We keep hearing the same thing from moulding shops. Their take-out robot reaches in for the sprue, misses it, and the next shot closes on the leftover. I'd like us to make a small angular air gripper for that robot, one that grabs the sprue and tells the robot whether it really has one. Most sprues are about 5 mm thick and some only 3 mm. They can land anywhere along 24 mm of the jaws, not always in the middle, so give us at least 15 mm of opening at the tips. Each jaw should press with 45 N at 0.5 MPa. The sprue and runner weigh up to 0.2 kg and the arm pulls away at up to 2 g. Closing should take no more than a tenth of a second.

It has to go on tooling that customers already have. That is either a flat plate with three M5 screws (two 25 mm apart, the third on the centreline 31.5 mm further forward) or a 12 mm round clamp, 16 mm deep. There's one air line, 4 x 2.5 mm tube: pressure closes the jaws, venting must open them. The robot has 24 V and an NPN input, 0.8 m away. Keep it within 130 x 55 x 18 mm with the jaws open, not counting loose cable, and under 175 g with its cable, because it hangs on a fast arm. It lives among warm plastic, dust and oil mist, and nobody should have to adjust the signal by hand.

We'd sell about 1,200 a year as a mid-priced product: not the cheapest, but price does matter. We're a small machine shop, so there's no money for moulds or casting dies, and one person puts these together at a bench.

---

**What the sprue and the robot ask for**

- Hold: 0.2 kg at 2 g plus its own weight is 0.2 × 9.81 × 3 = 5.9 N.
- Grip: 45 N from each jaw at 0.5 MPa.
- Release: nothing but a spring can open the jaws once the line is vented.
- Signal: it must mean "sprue held", not "jaws closed", for a 3 mm sprue anywhere along 24 mm and with no adjustment.

**1. Two opposed pistons instead of one central plunger**

A central piston with a wedge would drive both jaws from one seal. But the third M5 hole is on the centreline, in the plunger's way, and a wedge ties the jaws together, so an off-centre sprue gets bent. I put two pistons in one cross bore, 17 mm from the body's rear face. Air enters between them and pushes the tails of the jaws apart. They share the pressure but not their position, so the jaws settle round the sprue where it is, up to about half its thickness off the centreline. Further out, one heel meets the lip first and the other jaw pushes the sprue inward.

**2. A 12 mm bore and a 23.5 mm lever**

- Thrust: 0.5 × π × 12²/4 = 56.5 N per piston.
- Torque: 56.5 × 23.5 = 1.33 N m per jaw. The return spring takes about 31 × 7.5 = 0.23 N m and seal drag 4 × 23.5 = 0.09 N m. That leaves 1.0 N m.
- Grip: 45 N at 22 mm from the pivot, 33 N at 30 mm and 21 N at the 47 mm tip.

So the 45 N holds only near the root. To have it at the tip with this bore, the lever must grow to about 45 mm, which makes the gripper some 136 mm long. A 14 mm bore fits a 17.8 mm body, which with its label stays under 18 mm. Of its 77 N the larger seal takes 5 N and a spring that opens with twice that drag takes up to 11 N. That still needs a lever of 45 × 47/61 = 35 mm, about 11 mm longer, and the extra metal, roughly 30 g, breaks the mass limit. I drew the small body first, because the tip should still hold the load. A 5 mm sprue there leaves each face leaning 2°. With friction of 0.2 the pair resists 2 × 21 × (0.2 − 0.034) = 7.0 N, against 5.9 N.

But the brief wants 45 N wherever the sprue lies, and this body misses that. Before release the 14 mm bore, the 17.8 mm body and the longer lever must come in, with the stronger return spring. Two things have to be worked out first. More than 155 + 30 − 175 = 10 g must be saved elsewhere. And with the jaws open, tails 11 mm longer reach 11 × tan 10° = 2 mm further in, where the pistons already almost touch, so pistons, pocket floors and stops must be laid out afresh. The model doesn't have this larger gripper: it and the table below are the small body's.

**3. Pivots and stops**

Each jaw turns on a hardened 4 mm dowel pressed into both cheeks of the body. Piston, sprue and spring all push the jaw outward, so with a sprue at 19 mm, where the grip is 53 N, the dowel carries 57 + 53 + 31 = 141 N. In double shear that is 141/(2 × 12.6) = 6 MPa. The jaw is 7.9 mm thick in an 8 mm slot.

The faces lean 10° when open and swing 11°. Opening ends with the tails' toes on the pocket floors. An empty closure ends with the heels on a lip at the nose, the tips about 0.2 mm apart.

**4. Opening without air**

One compression spring crosses the nose, 7.5 mm ahead of the pivots, seated in both jaws. It gives 28 N open and 34 N closed. With the jaws open, the leaning tail gives the piston a lever of 26 mm, so the lower figure comes to 28 × 7.5/26 = 8 N there, twice the 4 N I allow for a greased seal that has stood a while.

**5. Sensing the sprue, not the jaw**

Sensing jaw angle looks simpler. But compared with an empty closure, a 3 mm sprue at the tip moves the tail by only about 0.7 mm at the piston and 0.9 mm at its very end. An inductive sensor of this size needs 0.85 mm between surely on and surely off. That leaves next to no margin, so each one would need setting. An off-centre sprue would also shift the reading.

Instead, a steel feeler lies in a slot in one jaw and stands proud of the teeth, 0.3 mm near its root and 1.4 mm at its end. The sprue presses it back, and a flag on its back approaches the sensor.

- Empty gap: 2.0 mm. The sensor is off by 1.85 mm.
- Sprue held: 0.2 to 0.8 mm. The sensor is on by 1.0 mm.
- A stop pin in an oversize hole limits the swing: (3.9 − 2)/26.8 gives 4.1°.
- A groove 1.8 mm deep in the plain jaw takes the feeler when the jaws close empty, so there is no false signal.

Dust and oil mist don't affect an inductive sensor, but they can get into the feeler's slot, where it has only 0.2 mm of play. A feeler stuck in would report a sprue that isn't there.

**6. Materials**

- Body: aluminium 7075-T6, about 60 g. In steel it would be about 170 g, nearly the whole allowance. Hard anodising gives the bore a wearing surface.
- Jaws: 42CrMo4, for teeth and pivots that can be hardened.
- Feeler: C45, which the sensor sees well.
- Pistons: 7075-T6, hard anodised, with 0.05 mm of play in the bore.
- Bracket: 0.5 mm stainless 304.

**7. Air, cable and mounting**

The shank fits the 12 mm clamp and carries the M5 air port in its end, with a 3 mm drilling to the middle of the bore. The three M5 holes are tapped through, so either broad face can go against the plate; if it is the labelled one, the label must come off first.

The sensor has a 1 m lead. It lies on a ground saddle on the jaw, with a lug behind it that takes a pull on the lead. The lead hangs slack beside the body so that the jaw can swing; the installer ties it to the tooling.

**Making 1,200 a year without moulds or casting dies**

- Body: sawn from flat bar, shank and port turned, faces and flanks milled, bore fine-bored to 12.04 mm. The 25 µm coat closes it to 12.015 mm.
- Jaws: laser-cut from plate, milled on the working edges, hardened, ground and plated. The pivot hole is honed after hardening.
- Feeler: laser-cut and drilled, then ground on its sides, face and flag. Face and flag are located from its two holes, which sets the sensor gap.
- Pistons: turned in one chucking.
- Bracket: laser-cut and folded. Its window is close to a bend, so it is drilled afterwards.
- Springs coiled, label die-cut.
- Bought: dowels, slotted pins, cup seals, sensor, screw and washers, barb fitting with gasket.

**Order at the bench**

1. Fit a greased seal to each piston and push one in from each side.
2. Pin in the plain jaw and lay the return spring in the nose.
3. Separately, put the feeler spring and feeler into the sensor jaw and drive both slotted pins.
4. Bring that jaw in over the end of the spring and press its dowel.
5. Screw in the air fitting on its gasket.
6. Slip the sensor into its bracket, press both onto the saddle and against the lug, and tighten the one screw to 0.6 N m.
7. Leak test, signal test empty and on a 3 mm rod, label.

The sensor comes off with one screw. To change a seal, drive out a dowel: the tails are all that keep the pistons in.

**Check against the brief**

| Target | Verdict |
|---|---|
| 45 N per jaw | Missed beyond 22 mm from the pivot: 33 N at 30 mm, 21 N at the tip |
| 0.2 kg at 2 g | To be tested on warm sprues: 7.0 N against 5.9 N at the tip, for a straight pull and friction of 0.2; a runner that hangs off to one side leaves less |
| 15 mm opening at the tips | Met: about 17 mm between feeler and plain jaw |
| Sensed along 24 mm, no adjustment | To be tested: by calculation it works for parallel sprues over 27 mm |
| Close in 0.1 s | 4.7 mm at 80 mm/s is 0.06 s; to be tested |
| Vent to open | About 8 N against 4 N of drag; to be tested after standing |
| 130 × 55 × 18 mm | Met: 116 × 47 × 16 mm |
| 175 g | Met: 155 g with the lead |
| M5 pattern, 12 mm clamp, 4 × 2.5 tube | Met: M5 holes at 25 and 31.5 mm, shank 11.975 × 16 mm, barb for this tube |
| 24 V, NPN, 0.8 m | Met: 12–24 V NPN sensor, 1 m lead |
| Warm plastic, dust, oil mist | Not shown: before release, run the feeler in dust and oil, and check the sensor's temperature against its rating |
| Mid price | Not costed: parts and bench time at 1,200 a year must be priced first |

Weak spots still open: a sprue caught behind the feeler's knee, less than 19 mm from the pivot, may be held but not reported. On a sprue with more than about 6° of taper the gap may stay above 1.0 mm, and the weakest sensors could miss it. And because the jaws are not linked, a sideways pull can shift the held sprue by up to about half its thickness, until one heel rests on the lip. We have yet to ask the shops whether their sprues do any of this, and how far off the centreline they lie. If they do, a stop must keep sprues ahead of the feeler's knee, the feeler's end must stand prouder over a deeper groove, or the jaws must be linked.

design.py (build123d, millimetres) builds the pieces and their assembly, and ends with product, the parts list, where each made piece names the folder of its shop programs. Its other words: bodies: what moves as one, the first standing still; joins: how the copies of a body hold; joints: a tree, each at 0 in the pose drawn; flexible: thin and springy; stops: copies that meet at the end of a range; followers: pushed along until they touch; springs: their two ends; cables: drawn only; order: each copy with the way it comes from, and how far; show: about six seconds of the product at work; stands: false if it is held, hung or bolted down; mounted: what a wall, door or bench holds; part_of: the larger machine; yearly: how many are made in a year; spec: the ratings, loads, sizes and flows of such a product; drives: what moves each axis; tools: tool points with their payload.

FILE: design.py
"""Single-acting angular sprue gripper with steel jaws and a grip sensor.

Air enters between two opposed pistons, which push the jaws' tails apart and so close the tips; a spring opens them.
A sprue between the jaws presses a feeler back, whose flag an inductive sensor sees.
"""
from math import cos, degrees, dist, pi, radians, sin, sqrt, tan

from build123d import *


# ---- Axes: x runs from the body's rear face to the tips
PIVOT_X, PIVOT_Y = 40.5, 13.5
LEAN = 10  # of each gripping face, open
SWING = 11  # until the heels meet the body's lip and the tips close
BORE_X, BORE_D = 17, 12  # cross bore of both pistons
AIR_MPA = 0.5

# ---- Body
BODY_L, BODY_W, BODY_T = 52, 39, 16
LIP_X, LIP_W = 53.4, 10
NOSE_CORNER, NOSE_BEVEL, EDGE_CHAMFER, EDGE_BREAK = 5, 1.8, 1, 0.2
SHANK_D, SHANK_L = 11.95, 16  # for a 12 mm tooling clamp: 12 +0/-0.05 once anodised
SHANK_CHAMFER, SHANK_ROOT_R = 1.2, 0.3
ANODISE_UM = 25  # on body, bore and pistons; half of it grows outward
BORE_CUT_D = 12.04  # fine-bored to Ra 0.4; hard anodising closes it to 12.015, the middle of H8
M5, M5_PITCH, M5_CORE, M5_SINK = 5, 0.8, 4.2, 5.8  # ISO metric M5 x 0.8: mounting holes and air port
MOUNT_X, MOUNT_SPAN, MOUNT_RISE = 4.5, 25, 31.5
MOUNTS = [(MOUNT_X, -MOUNT_SPAN / 2), (MOUNT_X, MOUNT_SPAN / 2), (MOUNT_X + MOUNT_RISE, 0)]
PIVOTS = [(PIVOT_X, PIVOT_Y), (PIVOT_X, -PIVOT_Y)]
PIN_D, PIN_L, PIN_CHAMFER = 4, 14, 0.5
PIN_SEAT_D, PIN_SINK = 3.98, 4.7  # 0.02 tight on the dowel
POCKET_X, POCKET_L, POCKET_W = 19.5, 21, 13
POCKET_FLOOR = 12.5  # from the centreline; the tails' opening stop
SLOT_W = 8
SLOT_X, SLOT_FLOOR = 28, 8.2  # rear end and floor of each jaw's slot
PORT_THREAD_L, PORT_DRILL_L, PORT_SINK, FEED_D = 8, 10, 5.4, 3
SPRING_X, SPRING_WAY_D, SPRING_MOUTH_D = 48, 6.3, 6.8  # cross hole of the return spring and its lead-in
BORE_MOUTH_D, MOUTH_ANGLE = 12.9, 60  # the seal's free lip, 12.5 across, lands on this cone
CROSS_HOLES = [(BORE_X, POCKET_FLOOR, BORE_CUT_D, BORE_MOUTH_D), (SPRING_X, SLOT_FLOOR, SPRING_WAY_D, SPRING_MOUTH_D)]
DRILL_POINT = 140

# ---- Both jaws: about the pivot, x along the gripping face, y outward
JAW_T = 7.9  # 0.1 of side play in the slot
JAW_L, HEEL_X, HEEL_R, JAW_EDGE = 47, 13.1, 1.5, 0.2
KNEE_X, TAIL_BACK, TAIL_L, TAIL_CORNER = -4, 8.8, 28, 1
TAIL_FACE, HUB_R, RAMP_ANGLE, RAMP_R = 4.1, 4.5, 45, 3  # inner side of the lever
TOE_L, TOE_R = 29.8, 0.5  # the tail's toe lands on the pocket's floor behind the bore
JAW_BORE_D, LEAD_IN = 4.03, 0.3  # honed after hardening; runs on the ISO 8734 dowel
SEAT_X, SEAT_D, SEAT_FLOOR = 7.1, 6.2, -2.5  # blind seat of the return spring

# ---- Plain jaw
PLAIN_FACE, PLAIN_TIP_BACK, PLAIN_TIP_R = -12.6, -8.2, 1
RELIEF_X, RELIEF_W, RELIEF_DEPTH = 18, 4.9, 1.8  # clears the feeler by 0.5 in an empty closure

# ---- Sensor jaw
TOOTH_TIP, TOOTH_DEPTH, TOOTH_PITCH, TOOTH_GAPS, FIRST_GAP_X = -12.6, 0.55, 1.4, 25, 13.6
SADDLE_Y, SADDLE_X, SADDLE_R = -2, 19.2, 10  # the back is cut down here for the sensor
SADDLE_END, STEP_R = 35, 0.5  # ground flat from the lug to here: it seats and clocks sensor and bracket
LUG_X, LUG_L, LUG_H, LUG_TOP = 24.9, 2, 0.8, 2  # behind the sensor, it takes a pull on the lead
TIP_BACK, TIP_R = -5, 2
RECESS_X0, RECESS_X1, RECESS_Y, RECESS_R, RECESS_Z = 24.2, 39.6, -8.5, 3, 3
FORK_W = 4.1
FORK_FLOOR, FORK_OPEN_X = -6.9, 35.5  # the feeler's slot, open to the back at the tip
EYE_ROOM_FLOOR, EYE_ROOM_END = -6.2, 23  # the slot is deeper behind the feeler's eye
ROOT_PIN, ROOT_PIN_D = (16.6, -9.7), 3  # reamed: the hole sizes the slotted pin that the feeler turns on
STOP_PIN, STOP_PIN_D = (43.4, -8.6), 2
SPRING_PIN_L, SPRING_PIN_LEAD = 8, 0.15
SPRING_PIN_HOLES = [(ROOT_PIN, ROOT_PIN_D, SPRING_PIN_LEAD), (STOP_PIN, STOP_PIN_D, SPRING_PIN_LEAD)]
SCREW_AT, M3, M3_PITCH, M3_CLEAR = (28.5, -4.4), 3, 0.5, 3.4
PLUNGE_X, PLUNGE_D, PLUNGE_FLOOR = 32.7, 2.7, -3  # blind seat of the feeler spring

# ---- Feeler, in the sensor jaw's axes
FEELER_T, FEELER_EDGE, FEELER_R = 3.9, 0.3, 0.5  # ground on both sides: 0.2 of play in the slot
FEELER_HEEL, FEELER_KNEE, FEELER_END = (13.5, -12.3), (19, -12.9), 46.2
FEELER_RAKE = 2.4  # of its face, which stands 0.3 proud of the teeth at the knee and 1.4 at the end
FEELER_EYE_BACK, FEELER_EYE_END, FEELER_BACK, FEELER_WAIST_X = -6.6, 18, -8.6, 24
# The E2S-W13 reaches 1.6 +/-15% on a 12 x 12 plate, and is taken at 0.75 to 0.9 of that on this 7 x 3.9 flag:
# every sensor is on by 1.0 and off again by 1.85. The gap is 2.0 empty; a sprue anywhere from the knee to the end
# leaves 0.2 to 0.8 (0.9 with 3 deg of taper), so nothing is set by hand. The flag is ground parallel to the face.
FLAG_X, FLAG_L, FLAG_GAP = 41.5, 7, 2  # centred under the sensor's head
FEELER_EYE_D, FEELER_STOP_D = 3.1, 3.9  # the stop pin ends the swing both ways
FEELER_SWING = round(degrees((FEELER_STOP_D - STOP_PIN_D) / dist(ROOT_PIN, STOP_PIN)), 2)
FEELER_STOP = tuple(Vector(ROOT_PIN) + (Vector(STOP_PIN) - Vector(ROOT_PIN)).rotate(Axis.Z, -FEELER_SWING / 2))[:2]
FEELER_HOLES = [(ROOT_PIN, FEELER_EYE_D), (FEELER_STOP, FEELER_STOP_D)]

# ---- Sensor and bracket, in the sensor jaw's axes
SENSOR_X, SENSOR_L, SENSOR_W, SENSOR_EDGE = 25, 19, 5.5, 0.2
CASE_WALL, POTTING_SINK = 0.7, 0.2
LEAD_D, COLLAR_D, COLLAR_L = 2.9, 3.6, 0.5
SHEET_T, BEND_R = 0.5, 0.5
BRACKET_X0, BRACKET_X1, BRACKET_Y, BRACKET_CORNER = 25.2, 38, -7, 1.5
NOTCH_Y, TAB_X, TAB_DROP = 0.3, 45, 2.5  # the corner between tab and back stays open
NOTCH_STEP, NOTCH_STEP_Y = 0.3, -1
WINDOW_AT, WINDOW_D = (33, 1.2), 3.5
SENSOR_BACK = SADDLE_Y + SENSOR_W
# Saddle, lug, back and tab shut the sensor in; the over-bent leg only takes up its play, with 16 N at 160 MPa
CLIP_H, CLIP_L, CLIP_ANGLE = 5.6, 5, 3
CLIP_PINCH = SENSOR_W - CLIP_H + CLIP_L * sin(radians(CLIP_ANGLE))
WASHER_D, WASHER_BORE, WASHER_T = 7, 3.2, 0.5
LOCK_D, LOCK_BORE, LOCK_T, LOCK_SPLIT = 5.5, 3.1, 0.7, 0.3
SCREW_L, HEAD_D, HEAD_H, HEAD_R = 6, 5.5, 2, 1
CROSS_SPAN, CROSS_W, CROSS_DEPTH = 3.5, 0.9, 1.5

# ---- Piston, from its inner end
PISTON_D, PISTON_L, PISTON_CHAMFER = 11.94, 13.2, 0.3  # 11.965 once anodised: 0.05 of play in the coated bore
BOSS_D, BOSS_L = 5, 0.8
GROOVE_D, GROOVE_Z, GROOVE_W = 8, 2.1, 2.4
SKIRT_END, DOME_D, DOME_R = 11.7, 9, 15  # so flat a dome bears the thrust at 0.7 of its yield
DOME_Z = PISTON_L - DOME_R + sqrt(DOME_R**2 - DOME_D**2 / 4)
SEAL_H, SEAL_BASE, SEAL_LIP = 2, 0.9, 0.4
SEAL_GRIP, SEAL_TOUCH, SEAL_CLEAR = 0.2, 0.04, 0.25  # tight in its groove; only the lip's edge presses on the bore

# ---- Bought barb fitting for 4 x 2.5 tube, from the face under its hexagon
HEX_AF, HEX_H, HEX_BEVEL = 7, 2.3, 15
STEM_D, STEM_L = 2.9, 2
BARB_D, BARB_ROOT_D, BARB_TIP_D, BARB_L, BARB_LAND, BARB_ROOT_W = 3.4, 2.8, 2.4, 2.5, 0.3, 0.5
FITTING_BORE, FITTING_L = 1.6, HEX_H + STEM_L + 2 * BARB_L
STUD_L, STUD_CHAMFER, UNDERCUT_D, UNDERCUT_W = 5, 0.4, 3.9, 1  # M5 stud, 4 deep in its port as ISO 16030
GASKET_D, GASKET_T, GASKET_R = 8, 1, 0.25
GASKET_FREE_T = 1.2  # squeezed 17%

LABEL_X, LABEL_W, LABEL_R, LABEL_T = 21, 20, 1, 0.1

# ---- Springs
# The return spring's ends lie flat in the seats, 24.5 apart when open and 21.8 closed: 28 and 34 N. That pushes each
# piston home with 8 to 10 N, twice the 4 N that its greased seal may drag after standing.
RETURN_SPRING = {"outer": 5.5, "wire": 0.8, "active_coils": 20, "free_length": 38.5}
FEELER_SPRING = {"outer": 2.5, "wire": 0.3, "active_coils": 8, "free_length": 8}  # trips at 1.4 N on the tip
FEELER_SPRING_L = round(PLUNGE_FLOOR - FEELER_BACK, 2)

ON_FLOOR = (Align.CENTER, Align.CENTER, Align.MIN)
HANGING = (Align.CENTER, Align.CENTER, Align.MAX)


def across(x, jaw_y, lean):
    """Distance from the centreline, at the body's x, of a face that lies at jaw_y on a leaning jaw."""
    return PIVOT_Y + jaw_y / cos(radians(lean)) + (x - PIVOT_X) * tan(radians(lean))


def piston_y(lean):
    """Where a piston's inner end stands when its dome touches the tail."""
    return across(BORE_X, TAIL_FACE - DOME_R, lean) + DOME_R - PISTON_L


RETURN_SPRING_L = round(2 * across(SPRING_X - RETURN_SPRING["outer"] / 2, SEAT_FLOOR, LEAN), 2)
STROKE = round(piston_y(LEAN - SWING) - piston_y(LEAN), 2)
THRUST = round(AIR_MPA * pi * BORE_D**2 / 4, 1)  # 56.5 N a piston


def outline(corners):
    """A face from corners (x, y) or (x, y, radius)."""
    with BuildSketch(mode=Mode.PRIVATE) as sketch:
        Polygon(*[corner[:2] for corner in corners], align=None)
        for x, y, radius in (corner for corner in corners if len(corner) == 3):
            fillet(sketch.vertices().sort_by_distance((x, y, 0))[0], radius)
    return sketch.sketch


def lever_corners(heel_x=HEEL_X, tail_face=TAIL_FACE):
    """What both jaws share, anticlockwise from the knee round the tail and the hub to the heel."""
    hub_x = -HUB_R * tan(radians(RAMP_ANGLE / 2))
    ramp_x = hub_x - (tail_face + HUB_R) / tan(radians(RAMP_ANGLE))
    return [(KNEE_X, TAIL_BACK), (TAIL_CORNER - TAIL_L, TAIL_BACK), (-TAIL_L, TAIL_BACK - TAIL_CORNER),
            (-TOE_L, tail_face, TOE_R), (ramp_x, tail_face, RAMP_R), (hub_x, -HUB_R, HUB_R),
            (heel_x, -HUB_R, HEEL_R)]


def plain_finger(stock=0):
    """From the heel to the tip, with milling stock on heel and gripping face."""
    face = PLAIN_FACE - stock
    return [(HEEL_X - stock, face), (JAW_L, face, PLAIN_TIP_R + stock), (JAW_L, PLAIN_TIP_BACK, PLAIN_TIP_R)]


def sensor_finger(stock=0, saddle=((SADDLE_END, SADDLE_Y),)):
    """From the heel round the tip to the saddle, with milling stock on heel and gripping face."""
    face = TOOTH_TIP - stock
    return [(HEEL_X - stock, face), (JAW_L, face), (JAW_L, TIP_BACK, TIP_R), (SADDLE_END, TIP_BACK, STEP_R),
            *saddle, (SADDLE_X, SADDLE_Y, SADDLE_R)]


def feeler_corners(stock=0):
    """Anticlockwise from the heel, with grinding stock on face and flag."""
    slope, (knee_x, knee_y) = tan(radians(FEELER_RAKE)), FEELER_KNEE
    knee, tip = [(x, knee_y - stock - (x - knee_x) * slope) for x in (knee_x, FEELER_END)]
    front, rear = [(FLAG_X + x, SADDLE_Y - FLAG_GAP + stock - x * slope) for x in (FLAG_L / 2, -FLAG_L / 2)]
    back = [(rear[0], FEELER_BACK), (FEELER_WAIST_X, FEELER_BACK), (FEELER_EYE_END, FEELER_EYE_BACK),
            (FEELER_HEEL[0], FEELER_EYE_BACK)]
    return [FEELER_HEEL, knee, (*tip, FEELER_R + stock), (FEELER_END, front[1] - (FEELER_END - front[0]), FEELER_R),
            front, rear, *[(x, y, FEELER_R) for x, y in back]]


def make_body():
    half_w, half_t = BODY_W / 2, BODY_T / 2
    with BuildPart() as body:
        # Block with its nose and lip
        with BuildSketch() as plan:
            Rectangle(BODY_L, BODY_W, align=(Align.MIN, Align.CENTER))
            chamfer(plan.vertices().group_by(Axis.X)[-1], NOSE_CORNER)
            Rectangle(LIP_X, LIP_W, align=(Align.MIN, Align.CENTER))
        extrude(amount=half_t, both=True)
        with BuildSketch(Plane.XZ) as side:
            Rectangle(LIP_X, BODY_T, align=(Align.MIN, Align.CENTER))
            chamfer(side.vertices().group_by(Axis.X)[-1], NOSE_BEVEL + LIP_X - BODY_L)
            chamfer(side.vertices().group_by(Axis.X)[0], EDGE_BREAK)
        extrude(amount=half_w, both=True, mode=Mode.INTERSECT)
        with BuildSketch(Plane.YZ) as end:
            Rectangle(BODY_W, BODY_T)
            chamfer(end.vertices(), EDGE_CHAMFER)
        extrude(amount=LIP_X, mode=Mode.INTERSECT)

        # Shank
        with BuildSketch(Plane.YZ):
            Circle(SHANK_D / 2)
        extrude(amount=-SHANK_L)
        fillet(body.edges().filter_by(GeomType.CIRCLE).sort_by(Axis.X)[-1], SHANK_ROOT_R)
        chamfer(body.edges().sort_by(Axis.X)[0], SHANK_CHAMFER)

        # Each flank: the tail's pocket, the jaw's slot, and its half of the cross bore and of the spring's way
        for way in (1, -1):
            flank = Plane(origin=(0, 0, 0), x_dir=(1, 0, 0), z_dir=(0, way, 0))
            with BuildSketch(flank.offset(POCKET_FLOOR)):
                with Locations((POCKET_X, 0)):
                    SlotOverall(POCKET_L, POCKET_W)
            extrude(amount=half_w, mode=Mode.SUBTRACT)
            outer = body.faces().sort_by(Axis((0, 0, 0), flank.z_dir))[-1]
            chamfer(outer.inner_wires()[0].edges(), EDGE_BREAK)
            with BuildSketch(flank.offset(POCKET_FLOOR)):
                with Locations((POCKET_X, 0)):
                    Rectangle(BODY_L, SLOT_W, align=(Align.MIN, Align.CENTER))
            extrude(amount=half_w, mode=Mode.SUBTRACT)
            with BuildSketch(flank.offset(SLOT_FLOOR)):
                with Locations((SLOT_X + BODY_L / 2, 0)):
                    SlotOverall(BODY_L, SLOT_W)
            extrude(amount=half_w, mode=Mode.SUBTRACT)
            with BuildSketch(Plane.YZ.offset(POCKET_X)):
                with Locations(Pos(way * half_w, 0) * Rot(0, 0, way * 90)):
                    Trapezoid(SLOT_W + 2 * EDGE_BREAK, EDGE_CHAMFER, 45, align=(Align.CENTER, Align.MIN))
            extrude(amount=BODY_L, mode=Mode.SUBTRACT)
            for x, floor, d, mouth_d in CROSS_HOLES:
                lead = (mouth_d - d) / 2 / tan(radians(MOUTH_ANGLE / 2))
                with Locations(flank.location * Pos(x, 0, floor)):
                    Cylinder(d / 2, floor, align=HANGING, mode=Mode.SUBTRACT)
                    Cone(d / 2, mouth_d / 2, lead, align=HANGING, mode=Mode.SUBTRACT)

        # Air port and feed to the middle of the bore
        point = (M5_CORE - FEED_D) / 2 / tan(radians(DRILL_POINT / 2))
        with BuildSketch(Plane(origin=(-SHANK_L, 0, 0))):
            Polygon((0, 0), (SHANK_L + BORE_X, 0), (SHANK_L + BORE_X, FEED_D / 2), (PORT_DRILL_L + point, FEED_D / 2),
                    (PORT_DRILL_L, M5_CORE / 2), (PORT_THREAD_L, M5_CORE / 2), (PORT_THREAD_L, M5 / 2),
                    ((PORT_SINK - M5) / 2, M5 / 2), (0, PORT_SINK / 2), align=None)
        revolve(axis=Axis.X, mode=Mode.SUBTRACT)

        # Mounting threads and dowel seats, countersunk on both faces
        for face in (Plane.XY.offset(half_t), Plane.XY.rotated((180, 0, 0)).offset(half_t)):
            with Locations(face):
                with Locations(*MOUNTS):
                    CounterSinkHole(M5 / 2, M5_SINK / 2, counter_sink_angle=90)
                with Locations(*PIVOTS):
                    CounterSinkHole(PIN_SEAT_D / 2, PIN_SINK / 2, counter_sink_angle=90)
    return body.part


def jaw_lever(finger, upper, pins=()):
    """A jaw's plate with its spring seat, pivot hole and further pin holes, led in on the side that lies uppermost."""
    with BuildPart(mode=Mode.PRIVATE) as jaw:
        extrude(outline(lever_corners() + finger), amount=JAW_T / 2, both=True)
        knee = jaw.vertices().sort_by_distance((KNEE_X, TAIL_BACK, 0))[:2]
        fillet([e for e in jaw.edges().filter_by(Plane.XY) if any(v in knee for v in e.vertices())], JAW_EDGE)
        for at, d, lead in [((0, 0), JAW_BORE_D, LEAD_IN), *pins]:
            with Locations(Plane(origin=(*at, upper * JAW_T / 2), z_dir=(0, 0, upper))):
                CounterSinkHole(d / 2, d / 2 + lead, counter_sink_angle=90)
        with BuildSketch(Plane.XZ.offset(-SEAT_FLOOR)):
            with Locations((SEAT_X, 0)):
                Circle(SEAT_D / 2)
        extrude(amount=HUB_R, mode=Mode.SUBTRACT)
        with Locations(Plane.XZ.offset(HUB_R).location * Pos(SEAT_X, 0)):
            Cone(SEAT_D / 2, SEAT_D / 2 + LEAD_IN, LEAD_IN, align=HANGING, mode=Mode.SUBTRACT)
    return jaw.part


def make_plain_jaw():
    with BuildPart() as jaw:
        add(jaw_lever(plain_finger(), -1))
        with BuildSketch(Plane.XZ.offset(-PLAIN_FACE)):
            with Locations((RELIEF_X + JAW_L / 2, 0)):
                SlotOverall(JAW_L, RELIEF_W)
        extrude(amount=-RELIEF_DEPTH, mode=Mode.SUBTRACT)
    return jaw.part


def make_sensor_jaw():
    root_y = TOOTH_TIP + TOOTH_DEPTH
    with BuildPart() as jaw:
        add(jaw_lever(sensor_finger(), 1, SPRING_PIN_HOLES))

        # Teeth; the first gap runs out over the heel
        with BuildSketch():
            with Locations(*[(FIRST_GAP_X + k * TOOTH_PITCH, root_y) for k in range(TOOTH_GAPS)]):
                Polygon((0, 0), (-TOOTH_DEPTH, -TOOTH_DEPTH), (TOOTH_DEPTH, -TOOTH_DEPTH), align=None)
            with Locations((FIRST_GAP_X, root_y)):
                Rectangle(TOOTH_PITCH, TOOTH_DEPTH, align=Align.MAX)
        extrude(amount=JAW_T, both=True, mode=Mode.SUBTRACT)

        # Slot for the feeler, its opening for the flag, and room for the eye
        with Locations((HEEL_X, FORK_FLOOR)):
            Box(JAW_L, FORK_FLOOR - TOOTH_TIP, FORK_W, align=(Align.MIN, Align.MAX, Align.CENTER), mode=Mode.SUBTRACT)
        with BuildSketch(Plane.XZ):
            with Locations((FORK_OPEN_X + JAW_L / 2, 0)):
                SlotOverall(JAW_L, FORK_W)
        extrude(amount=-TOOTH_TIP, mode=Mode.SUBTRACT)
        with BuildSketch(Plane.XZ.offset(-EYE_ROOM_FLOOR)):
            with Locations((HEEL_X, 0)):
                SlotOverall(2 * (EYE_ROOM_END - HEEL_X), FORK_W)
        extrude(amount=EYE_ROOM_FLOOR - FORK_FLOOR, mode=Mode.SUBTRACT)

        # Lug behind the sensor
        with Locations((LUG_X, SADDLE_Y, LUG_TOP)):
            Box(LUG_L, LUG_H, LUG_TOP + JAW_T / 2, align=(Align.MAX, Align.MIN, Align.MAX))

        # Recess and thread for the bracket, seat of the feeler spring
        with BuildSketch(Plane.XY.offset(RECESS_Z)):
            with Locations((RECESS_X0, RECESS_Y)):
                RectangleRounded(RECESS_X1 - RECESS_X0, RECESS_R - RECESS_Y, RECESS_R, align=Align.MIN)
        extrude(amount=JAW_T, mode=Mode.SUBTRACT)
        with Locations(SCREW_AT):
            Hole(M3 / 2)
        with BuildSketch(Plane.XZ.offset(-PLUNGE_FLOOR)):
            with Locations((PLUNGE_X, 0)):
                Circle(PLUNGE_D / 2)
        extrude(amount=PLUNGE_FLOOR - FORK_FLOOR, mode=Mode.SUBTRACT)
    return jaw.part


def make_feeler():
    with BuildPart() as feeler:
        extrude(outline(feeler_corners()), amount=FEELER_T / 2, both=True)
        face_edges = feeler.edges().filter_by(lambda e: e.center().Y < FEELER_HEEL[1]).filter_by(Plane.XY)
        fillet(face_edges, FEELER_EDGE)
        for at, d in FEELER_HOLES:
            with Locations((*at, FEELER_T / 2)):
                CounterSinkHole(d / 2, d / 2 + SPRING_PIN_LEAD, counter_sink_angle=90)
    return feeler.part


def notch_corners():
    x = BRACKET_X1 + NOTCH_STEP
    return [(BRACKET_X1, NOTCH_STEP_Y), (x, NOTCH_STEP_Y + NOTCH_STEP), (x, NOTCH_Y)]


def make_bracket():
    top, outer_r = RECESS_Z + SHEET_T, BEND_R + SHEET_T
    back = SENSOR_BACK + SHEET_T
    over, root_z = radians(CLIP_ANGLE), RECESS_Z - CLIP_H
    tip_y, tip_z = SENSOR_BACK - CLIP_L * cos(over), root_z + CLIP_L * sin(over)
    fold_x, fold_y = TAB_X - outer_r, SENSOR_BACK - BEND_R
    with BuildPart() as bracket:
        # Top plate, notched beside the sensing face
        with BuildSketch(Plane.XY.offset(RECESS_Z)) as plate:
            Polygon((BRACKET_X0, BRACKET_Y), (BRACKET_X1, BRACKET_Y), *notch_corners(), (fold_x, NOTCH_Y),
                    (fold_x, fold_y), (BRACKET_X0, fold_y), align=None)
            chamfer(plate.vertices().group_by(Axis.Y)[0], BRACKET_CORNER)
        extrude(amount=SHEET_T)

        # Back and lower leg, folded round the sensor
        channel = outline([(NOTCH_Y, top), (NOTCH_Y, RECESS_Z), (SENSOR_BACK, RECESS_Z, BEND_R),
                           (SENSOR_BACK, root_z, BEND_R), (tip_y, tip_z),
                           (tip_y - SHEET_T * sin(over), tip_z - SHEET_T * cos(over)),
                           (back, root_z - SHEET_T * tan(pi / 4 + over / 2), outer_r), (back, top, outer_r)])
        extrude(Plane.YZ.offset(BRACKET_X0) * channel, amount=fold_x - BRACKET_X0, dir=(1, 0, 0))
        with Locations((BRACKET_X1, SENSOR_BACK, top - TAB_DROP)):  # kept clear of the sensing head
            Box(SENSOR_L, 2 * SENSOR_W, SENSOR_W, align=(Align.MIN, Align.CENTER, Align.MAX), mode=Mode.SUBTRACT)

        # Tab over the sensor's head
        tab = outline([(BRACKET_X1, top), (BRACKET_X1, RECESS_Z), (TAB_X - SHEET_T, RECESS_Z, BEND_R),
                       (TAB_X - SHEET_T, top - TAB_DROP), (TAB_X, top - TAB_DROP), (TAB_X, top, outer_r)])
        extrude(Plane.XZ.offset(-NOTCH_Y) * tab, amount=fold_y - NOTCH_Y, dir=(0, 1, 0))

        # Screw hole and window
        with Locations((*SCREW_AT, top)):
            Hole(M3_CLEAR / 2, SHEET_T)
        with Locations((*WINDOW_AT, top)):
            Hole(WINDOW_D / 2, SHEET_T)
    return bracket.part


def make_piston():
    with BuildPart() as piston:
        Cylinder(BOSS_D / 2, BOSS_L, align=ON_FLOOR)
        with Locations((0, 0, BOSS_L)):
            Cylinder(PISTON_D / 2, SKIRT_END - BOSS_L, align=ON_FLOOR)
        chamfer(piston.edges().filter_by(GeomType.CIRCLE).group_by(SortBy.RADIUS)[-1], PISTON_CHAMFER)
        with BuildSketch(Plane.XZ):
            with BuildLine():
                Polyline((0, PISTON_L), (0, SKIRT_END), (DOME_D / 2, SKIRT_END), (DOME_D / 2, DOME_Z))
                RadiusArc((DOME_D / 2, DOME_Z), (0, PISTON_L), -DOME_R)
            make_face()
        revolve(axis=Axis.Z)
        with BuildSketch(Plane.XZ):
            with Locations((GROOVE_D / 2, GROOVE_Z)):
                Rectangle(PISTON_D, GROOVE_W, align=Align.MIN)
        revolve(axis=Axis.Z, mode=Mode.SUBTRACT)
    return piston.part


def make_label():
    with BuildPart() as label:
        with BuildSketch():
            RectangleRounded(LABEL_W, LABEL_W, LABEL_R)
        extrude(amount=LABEL_T)
    return label.part


def ring(outer, bore, height):
    with BuildPart(mode=Mode.PRIVATE) as part:
        Cylinder(outer / 2, height, align=ON_FLOOR)
        Hole(bore / 2)
    return part.part


def make_return_spring():
    return ring(RETURN_SPRING["outer"], RETURN_SPRING["outer"] - 2 * RETURN_SPRING["wire"], RETURN_SPRING_L)


def make_feeler_spring():
    return ring(FEELER_SPRING["outer"], FEELER_SPRING["outer"] - 2 * FEELER_SPRING["wire"], FEELER_SPRING_L)


# ---- Bought parts

def make_cup_seal():
    """As fitted, with the outer lip bent in by the bore; both lips are at z = 0, toward the air."""
    inner, outer, root = GROOVE_D / 2, BORE_CUT_D / 2, SEAL_H - SEAL_BASE
    with BuildPart() as seal:
        with BuildSketch(Plane.XZ):
            Polygon((inner, SEAL_H), (inner - SEAL_GRIP, 0), (inner - SEAL_GRIP + SEAL_LIP, 0),
                    ((inner + outer) / 2, root), (outer + SEAL_TOUCH - SEAL_LIP, 0), (outer + SEAL_TOUCH, 0),
                    (outer - SEAL_CLEAR, root), (outer - SEAL_CLEAR, SEAL_H), align=None)
        revolve(axis=Axis.Z)
    return seal.part


def make_fitting():
    first, second = FITTING_L - BARB_L, FITTING_L - 2 * BARB_L
    with BuildPart() as fitting:
        with BuildSketch():
            RegularPolygon(HEX_AF / 2, 6, major_radius=False)
        extrude(amount=HEX_H)
        Cone(HEX_AF / 2 + HEX_H / tan(radians(HEX_BEVEL)), HEX_AF / 2, HEX_H, align=ON_FLOOR, mode=Mode.INTERSECT)
        with BuildSketch(Plane.XZ):
            Polygon((0, FITTING_L), (BARB_TIP_D / 2, FITTING_L), (BARB_D / 2, first + BARB_LAND), (BARB_D / 2, first),
                    (BARB_ROOT_D / 2, first), (BARB_ROOT_D / 2, first - BARB_ROOT_W), (BARB_D / 2, second + BARB_LAND),
                    (BARB_D / 2, second), (STEM_D / 2, second), (STEM_D / 2, HEX_H), (UNDERCUT_D / 2, 0),
                    (UNDERCUT_D / 2, -UNDERCUT_W), (M5 / 2, -UNDERCUT_W), (M5 / 2, STUD_CHAMFER - STUD_L),
                    (M5 / 2 - STUD_CHAMFER, -STUD_L), (0, -STUD_L), align=None)
        revolve(axis=Axis.Z)
        Hole(FITTING_BORE / 2)
    return fitting.part


def make_gasket():
    with BuildPart() as gasket:
        Cylinder(GASKET_D / 2, GASKET_FREE_T)
        fillet(gasket.edges().filter_by(GeomType.CIRCLE), GASKET_R)
        Hole(M5 / 2)
    return gasket.part


def make_pivot_pin():
    with BuildPart() as pin:
        Cylinder(PIN_D / 2, PIN_L)
        chamfer(pin.edges().filter_by(GeomType.CIRCLE), PIN_CHAMFER)
    return pin.part


def make_spring_pin(d):
    """ISO 8752, as fitted: its wall is a fifth of its diameter and its slit nearly shut."""
    with BuildPart() as pin:
        Cylinder(d / 2, SPRING_PIN_L)
        chamfer(pin.edges().filter_by(GeomType.CIRCLE), d / 12)
        Hole(d / 2 - d / 5)
        Box(d / 15, d, SPRING_PIN_L, align=(Align.CENTER, Align.MAX, Align.CENTER), mode=Mode.SUBTRACT)
    return pin.part


def make_sensor():
    """From the middle of the rear face; it senses toward -y at its far end."""
    with BuildPart() as sensor:
        Box(SENSOR_L, SENSOR_W, SENSOR_W, align=(Align.MIN, Align.CENTER, Align.CENTER))
        fillet(sensor.edges().filter_by(Axis.X).group_by(Axis.Y)[-1], BEND_R)
        fillet(sensor.edges().filter_by(Axis.X).group_by(Axis.Y)[0], SENSOR_EDGE)
        with BuildSketch(Plane.YZ):
            RectangleRounded(SENSOR_W - 2 * CASE_WALL, SENSOR_W - 2 * CASE_WALL, SENSOR_EDGE)
        extrude(amount=POTTING_SINK, mode=Mode.SUBTRACT)
        with BuildSketch(Plane.YZ):
            Circle(COLLAR_D / 2)
        extrude(amount=COLLAR_L, both=True)
    return sensor.part


def make_screw():
    with BuildPart() as screw:
        Cylinder(HEAD_D / 2, HEAD_H, align=ON_FLOOR)
        fillet(screw.edges().sort_by(Axis.Z)[-1], HEAD_R)
        with Locations((0, 0, -SCREW_L)):
            Cylinder(M3 / 2, SCREW_L, align=ON_FLOOR)
        chamfer(screw.edges().sort_by(Axis.Z)[0], LEAD_IN)
        for plane in (Plane.XZ, Plane.YZ):
            with BuildSketch(plane):
                Polygon((CROSS_SPAN / 2, HEAD_H), (-CROSS_SPAN / 2, HEAD_H), (-CROSS_W / 2, HEAD_H - CROSS_DEPTH),
                        (CROSS_W / 2, HEAD_H - CROSS_DEPTH), align=None)
            extrude(amount=CROSS_W / 2, both=True, mode=Mode.SUBTRACT)
        with Locations((0, 0, HEAD_H - CROSS_DEPTH)):
            Cone(CROSS_W / 3, CROSS_SPAN / 4, CROSS_DEPTH, align=ON_FLOOR, mode=Mode.SUBTRACT)
    return screw.part


def make_washer():
    return ring(WASHER_D, WASHER_BORE, WASHER_T)


def make_spring_washer():
    with BuildPart() as washer:
        add(ring(LOCK_D, LOCK_BORE, LOCK_T))
        Box(LOCK_D, LOCK_SPLIT, LOCK_T, align=(Align.MIN, Align.CENTER, Align.MIN), mode=Mode.SUBTRACT)
    return washer.part


# ---- Places: the gripper lies on its broad face, jaws open
MID = BODY_T / 2
SENSOR_JAW = Pos(PIVOT_X, PIVOT_Y, MID) * Rot(0, 0, LEAN)
PLAIN_JAW = Pos(PIVOT_X, -PIVOT_Y, MID) * Rot(180, 0, 0) * Rot(0, 0, LEAN)
PISTONS = [Pos(BORE_X, way * piston_y(LEAN), MID) * Rot(-90 * way, 0, 0) for way in (1, -1)]
PORT = Plane(origin=(-SHANK_L, 0, MID), x_dir=(0, 1, 0), z_dir=(-1, 0, 0)).location
# The sensor lies flat under the top plate; the unsprung clip's pinch is shared between plate and leg
SENSOR_AXIS = (SADDLE_Y + SENSOR_W / 2, RECESS_Z - (SENSOR_W - CLIP_PINCH) / 2)
SCREW_SEAT = SENSOR_JAW * Pos(*SCREW_AT, RECESS_Z + SHEET_T)
SCREW_TURN, STOP_PIN_TURN = 30, 120


def on_jaw(x, y, z=0):
    """A point of the sensor jaw in the product's frame."""
    return list((SENSOR_JAW * Pos(x, y, z)).position)


if __name__ == "__main__":
    piston, cup_seal, pivot_pin = make_piston(), make_cup_seal(), make_pivot_pin()
    assembly = Compound(children=[
        Pos(0, 0, MID) * make_body(),  # Body-1
        PLAIN_JAW * make_plain_jaw(),  # Plain jaw-1
        SENSOR_JAW * make_sensor_jaw(),  # Sensor jaw-1
        *[Pos(x, y, MID) * pivot_pin for x, y in PIVOTS],  # Pivot pin
        *[place * piston for place in PISTONS],  # Piston
        *[place * Pos(0, 0, GROOVE_Z + GROOVE_W - SEAL_H) * cup_seal for place in PISTONS],  # Cup seal
        Pos(SPRING_X, RETURN_SPRING_L / 2, MID) * Rot(90, 0, 0) * make_return_spring(),  # Return spring-1
        SENSOR_JAW * make_feeler(),  # Feeler-1
        SENSOR_JAW * Pos(*ROOT_PIN) * make_spring_pin(ROOT_PIN_D),  # Feeler pin-1
        SENSOR_JAW * Pos(*STOP_PIN) * Rot(0, 0, STOP_PIN_TURN) * make_spring_pin(STOP_PIN_D),  # Stop pin-1
        SENSOR_JAW * Pos(PLUNGE_X, PLUNGE_FLOOR) * Rot(90, 0, 0) * make_feeler_spring(),  # Feeler spring-1
        SENSOR_JAW * Pos(SENSOR_X, *SENSOR_AXIS) * make_sensor(),  # Sensor-1
        SENSOR_JAW * make_bracket(),  # Bracket-1
        SCREW_SEAT * make_washer(),  # Washer-1
        SCREW_SEAT * Pos(0, 0, WASHER_T) * make_spring_washer(),  # Spring washer-1
        SCREW_SEAT * Pos(0, 0, WASHER_T + LOCK_T) * Rot(0, 0, SCREW_TURN) * make_screw(),  # Screw-1
        PORT * Pos(0, 0, GASKET_T / 2) * make_gasket(),  # Gasket-1
        PORT * Pos(0, 0, GASKET_T) * make_fitting(),  # Fitting-1
        Pos(LABEL_X, 0, BODY_T) * make_label(),  # Label-1
    ])

OUTWARD = [-sin(radians(LEAN)), cos(radians(LEAN)), 0]  # square to the sensor jaw's back
INWARD = [-v for v in OUTWARD]
REARWARD = [-cos(radians(LEAN)), -sin(radians(LEAN)), 0]
UP = [0, 0, 1]
SPRUE_LEAN = 4.2  # of the jaws, closed on a 5 mm sprue at the tool point
SPRUE_STROKE = round(piston_y(SPRUE_LEAN) - piston_y(LEAN), 2)
GRIP_N, GRIP_ARM = 45, 22  # the tool point, from the pivot: here the teeth bite and the feeler swings fully
LEAD_DROP = (14, 3, -2.5)  # on the sensor jaw: the lead falls away behind its back
LEAD_ON_FLOOR = [(34, 24.5, 0), (4, 25.9, 0.2), (-15, 27.8, -0.05)]  # x, y and sideways slope

product = {
    "name": "Angular pneumatic sprue gripper with sensor",
    "yearly": 1200,
    "part_of": "take-out robot of an injection moulding machine",
    "stands": False,
    "mounted": ["Body-1"],
    "pieces": {
        "Body": {"folder": "body", "material": "aluminium 7075-T6", "finish": "#a9a462 anodised aluminium",
                 "threads": [{"male": False, "d": M5, "pitch": M5_PITCH,
                              "from": [-SHANK_L, 0, 0], "to": [PORT_THREAD_L - SHANK_L, 0, 0]}]},
        "Plain jaw": {"folder": "plain_jaw", "material": "alloy steel 42CrMo4", "finish": "chrome"},
        "Sensor jaw": {"folder": "sensor_jaw", "material": "alloy steel 42CrMo4", "finish": "chrome"},
        "Feeler": {"folder": "feeler", "material": "steel C45", "finish": "chrome"},
        "Piston": {"folder": "piston", "material": "aluminium 7075-T6", "finish": "dark grey anodised aluminium"},
        "Bracket": {"folder": "bracket", "material": "stainless steel 304", "finish": "stainless steel", "flexible": True},
        "Return spring": {"folder": "return_spring", "material": "spring steel", "finish": "steel"},
        "Feeler spring": {"folder": "feeler_spring", "material": "stainless steel 304", "finish": "stainless steel"},
        "Label": {"folder": "label", "material": "PET", "finish": "white plastic"},
        "Pivot pin": {"bought": "hardened dowel pin ISO 8734 4x14", "material": "bearing steel 100Cr6", "finish": "steel"},
        "Feeler pin": {"bought": "slotted spring pin ISO 8752 3x8",
                       "material": "spring steel", "finish": "blackened steel"},
        "Stop pin": {"bought": "slotted spring pin ISO 8752 2x8",
                     "material": "spring steel", "finish": "blackened steel"},
        # Free, its lips are 7.7 and 12.5 across; the outer one is drawn already bent to the bore
        "Cup seal": {"bought": "pneumatic piston cup seal 12x8x2 NBR", "material": "rubber NBR", "finish": "black rubber"},
        "Fitting": {"bought": "barb fitting M5 for 4 x 2.5 tube, nickel-plated brass",
                    "material": "brass C360", "finish": "nickel",
                    "threads": [{"male": True, "d": M5, "pitch": M5_PITCH,
                                 "from": [0, 0, -UNDERCUT_W], "to": [0, 0, -STUD_L]}]},
        "Gasket": {"bought": "M5 sealing washer 5x8x1.2, NBR on a steel core",
                   "material": "rubber NBR", "finish": "black rubber"},
        "Sensor": {"bought": "inductive proximity sensor Omron E2S-W13, 12-24 V DC 13 mA, NPN NO 50 mA, 1.6 mm, with 1 m lead",
                   "material": "PBT-GF30", "finish": "#2c2e2c plastic"},
        "Screw": {"bought": "cross-recessed pan head screw JIS B 1111 M3x6",
                  "material": "cold-heading steel C10C", "finish": "nickel",
                  "threads": [{"male": True, "d": M3, "pitch": M3_PITCH, "from": [0, 0, 0], "to": [0, 0, -SCREW_L]}]},
        "Spring washer": {"bought": "split spring washer M3, small series", "material": "spring steel", "finish": "nickel"},
        "Washer": {"bought": "ISO7089 M3", "material": "steel DC01", "finish": "nickel"},
    },
    "bodies": {
        "frame": ["Body-1"],
        "sensor jaw": ["Sensor jaw-1", "Feeler pin-1", "Stop pin-1", "Feeler spring-1", "Sensor-1", "Bracket-1",
                       "Washer-1", "Spring washer-1", "Screw-1"],
        "plain jaw": ["Plain jaw-1"],
        "feeler": ["Feeler-1"],
        "sensor piston": ["Piston-1", "Cup seal-1"],
        "plain piston": ["Piston-2", "Cup seal-2"],
    },
    "joins": [
        ["Pivot pin-1", "Body-1", "press"],
        ["Pivot pin-2", "Body-1", "press"],
        ["Feeler pin-1", "Sensor jaw-1", "press"],
        ["Stop pin-1", "Sensor jaw-1", "press"],
        ["Bracket-1", "Sensor-1", "clamp"],
        ["Label-1", "Body-1", "glue"],
    ],
    "joints": [
        {"name": "sensor piston", "type": "slide", "on": "frame", "moves": "sensor piston",
         "at": list(PISTONS[0].position), "axis": [0, 1, 0], "range": [0, STROKE]},
        {"name": "plain piston", "type": "slide", "on": "frame", "moves": "plain piston",
         "at": list(PISTONS[1].position), "axis": [0, -1, 0], "range": [0, STROKE]},
        {"name": "sensor jaw", "type": "hinge", "on": "frame", "moves": "sensor jaw",
         "at": [*PIVOTS[0], MID], "axis": [0, 0, -1], "range": [0, SWING]},
        {"name": "plain jaw", "type": "hinge", "on": "frame", "moves": "plain jaw",
         "at": [*PIVOTS[1], MID], "axis": UP, "range": [0, SWING]},
        {"name": "feeler", "type": "hinge", "on": "sensor jaw", "moves": "feeler",
         "at": on_jaw(*ROOT_PIN), "axis": UP, "range": [0, FEELER_SWING]},
    ],
    "followers": [
        {"joint": "sensor jaw", "between": ["Sensor jaw-1", "Piston-1"], "toward": -1},
        {"joint": "plain jaw", "between": ["Plain jaw-1", "Piston-2"], "toward": -1},
    ],
    "stops": [
        *[{"joint": "sensor jaw", "at": end, "between": ["Sensor jaw-1", "Body-1"]} for end in (0, SWING)],
        *[{"joint": "plain jaw", "at": end, "between": ["Plain jaw-1", "Body-1"]} for end in (0, SWING)],
        *[{"joint": "feeler", "at": end, "between": ["Feeler-1", "Stop pin-1"]} for end in (0, FEELER_SWING)],
    ],
    "springs": [
        {"copy": "Return spring-1", "from": ["sensor jaw", [SPRING_X, RETURN_SPRING_L / 2, MID]],
         "to": ["plain jaw", [SPRING_X, -RETURN_SPRING_L / 2, MID]]},
        {"copy": "Feeler spring-1", "from": ["sensor jaw", on_jaw(PLUNGE_X, PLUNGE_FLOOR)],
         "to": ["feeler", on_jaw(PLUNGE_X, FEELER_BACK)]},
    ],
    # Both pistons share one chamber and one port; the robot's 3/2 valve fills and vents it.
    "drives": [
        {"joint": "sensor piston", "by": ["Body-1", "Piston-1"], "rated": THRUST, "peak": THRUST, "speed": 80},
        {"joint": "plain piston", "by": ["Body-1", "Piston-2"], "rated": THRUST, "peak": THRUST, "speed": 80},
    ],
    "tools": [{"on": "Sensor jaw-1", "at": on_jaw(GRIP_ARM, TOOTH_TIP), "payload_kg": 0.2}],
    # Supply: one rail, 24 V DC from the robot's I/O; the sensor takes 13 mA and sinks up to 50 mA.
    # Sensor: its own three-core lead to the robot's grip-check input: brown +24 V, blue 0 V, black signal.
    # The installer ties it to the tooling frame; a pull on it seats the sensor against the jaw's lug.
    # There is no motor, brake, encoder or stop button: the robot's valve cuts the drive by venting it.
    "cables": [{"d": LEAD_D, "finish": "black rubber", "through": [
        ["sensor jaw", on_jaw(SENSOR_X - COLLAR_L, *SENSOR_AXIS), REARWARD],
        ["sensor jaw", on_jaw(*LEAD_DROP), [-0.85, 0.35, -0.4]],
        *[["frame", [x, y, LEAD_D / 2], [-1, slope, 0]] for x, y, slope in LEAD_ON_FLOOR],
    ]}],
    # Bore, seals, domes, pivots and return spring get lithium-soap cylinder grease (NLGI 2) as they go in.
    # Each piston's flange enters the bore first and centres the lip on the lead-in.
    # The sensor kit is pressed onto the saddle and against the lug while its screw is tightened to 0.6 N m.
    "order": [
        {"put": ["Body-1"]},
        {"group": "sensor piston", "steps": [{"put": ["Piston-1"]}, {"put": ["Cup seal-1"], "from": [0, -1, 0], "travel": 10}]},
        {"put": ["@sensor piston"], "from": [0, 1, 0], "travel": 25},
        {"group": "plain piston", "steps": [{"put": ["Piston-2"]}, {"put": ["Cup seal-2"], "from": [0, 1, 0], "travel": 10}]},
        {"put": ["@plain piston"], "from": [0, -1, 0], "travel": 25},
        {"put": ["Plain jaw-1"], "from": [0, -1, 0], "travel": 25},
        {"put": ["Pivot pin-2"], "from": UP, "travel": 20},
        {"put": ["Return spring-1"], "from": [0, 1, 0], "travel": 35},
        {"group": "sensor jaw", "steps": [
            {"put": ["Sensor jaw-1"]},
            {"put": ["Feeler spring-1"], "from": INWARD, "travel": 15},
            {"put": ["Feeler-1"], "from": INWARD, "travel": 15},
            {"put": ["Feeler pin-1", "Stop pin-1"], "from": UP, "travel": 12},
        ]},
        {"put": ["@sensor jaw"], "from": [0, 1, 0], "travel": 25},
        {"put": ["Pivot pin-1"], "from": UP, "travel": 20},
        {"group": "inlet", "steps": [{"put": ["Fitting-1"]}, {"put": ["Gasket-1"], "from": [1, 0, 0], "travel": 12}]},
        {"put": ["@inlet"], "from": [-1, 0, 0], "travel": 12},
        {"group": "sensor kit", "steps": [{"put": ["Bracket-1"]}, {"put": ["Sensor-1"], "from": INWARD, "travel": 15}]},
        {"put": ["@sensor kit"], "from": OUTWARD, "travel": 15},
        {"put": ["Washer-1"], "from": UP, "travel": 10},
        {"put": ["Spring washer-1"], "from": UP, "travel": 10},
        {"put": ["Screw-1"], "from": UP, "travel": 12},
        {"put": ["Label-1"], "from": UP, "travel": 10},
    ],
    "show": [
        {"move": {"sensor piston": SPRUE_STROKE, "plain piston": SPRUE_STROKE}, "seconds": 1.2},
        {"move": {"feeler": FEELER_SWING}, "seconds": 0.8},
        {"move": {"sensor piston": 0, "plain piston": 0, "feeler": 0}, "seconds": 1.2},
        {"move": {"sensor piston": STROKE, "plain piston": STROKE}, "seconds": 1.4},
        {"move": {"sensor piston": 0, "plain piston": 0}, "seconds": 1.4},
    ],
    "spec": {
        "size": [116, 47, 16],
        "grams": 155,  # with the whole lead, which is about 10 of them
        "volts": 24,
        "mates": [["Body-1", "M5"]],
        "work": [{"drive": f"{side} piston", "by": "fluid", "out": f"{side} jaw", "travel": SWING,
                  "newtons": GRIP_N * GRIP_ARM, "rated": THRUST} for side in ("sensor", "plain")],
        "loads": [{"in": "Body-1", "bar": 10 * AIR_MPA}],
        "flows": [{"of": "air", "bar": 10 * AIR_MPA, "in": [1 - SHANK_L - GASKET_T - FITTING_L, 0, MID],
                   "out": [BORE_X - BOSS_D, 0, MID], "bore": 1.5}],
    },
}
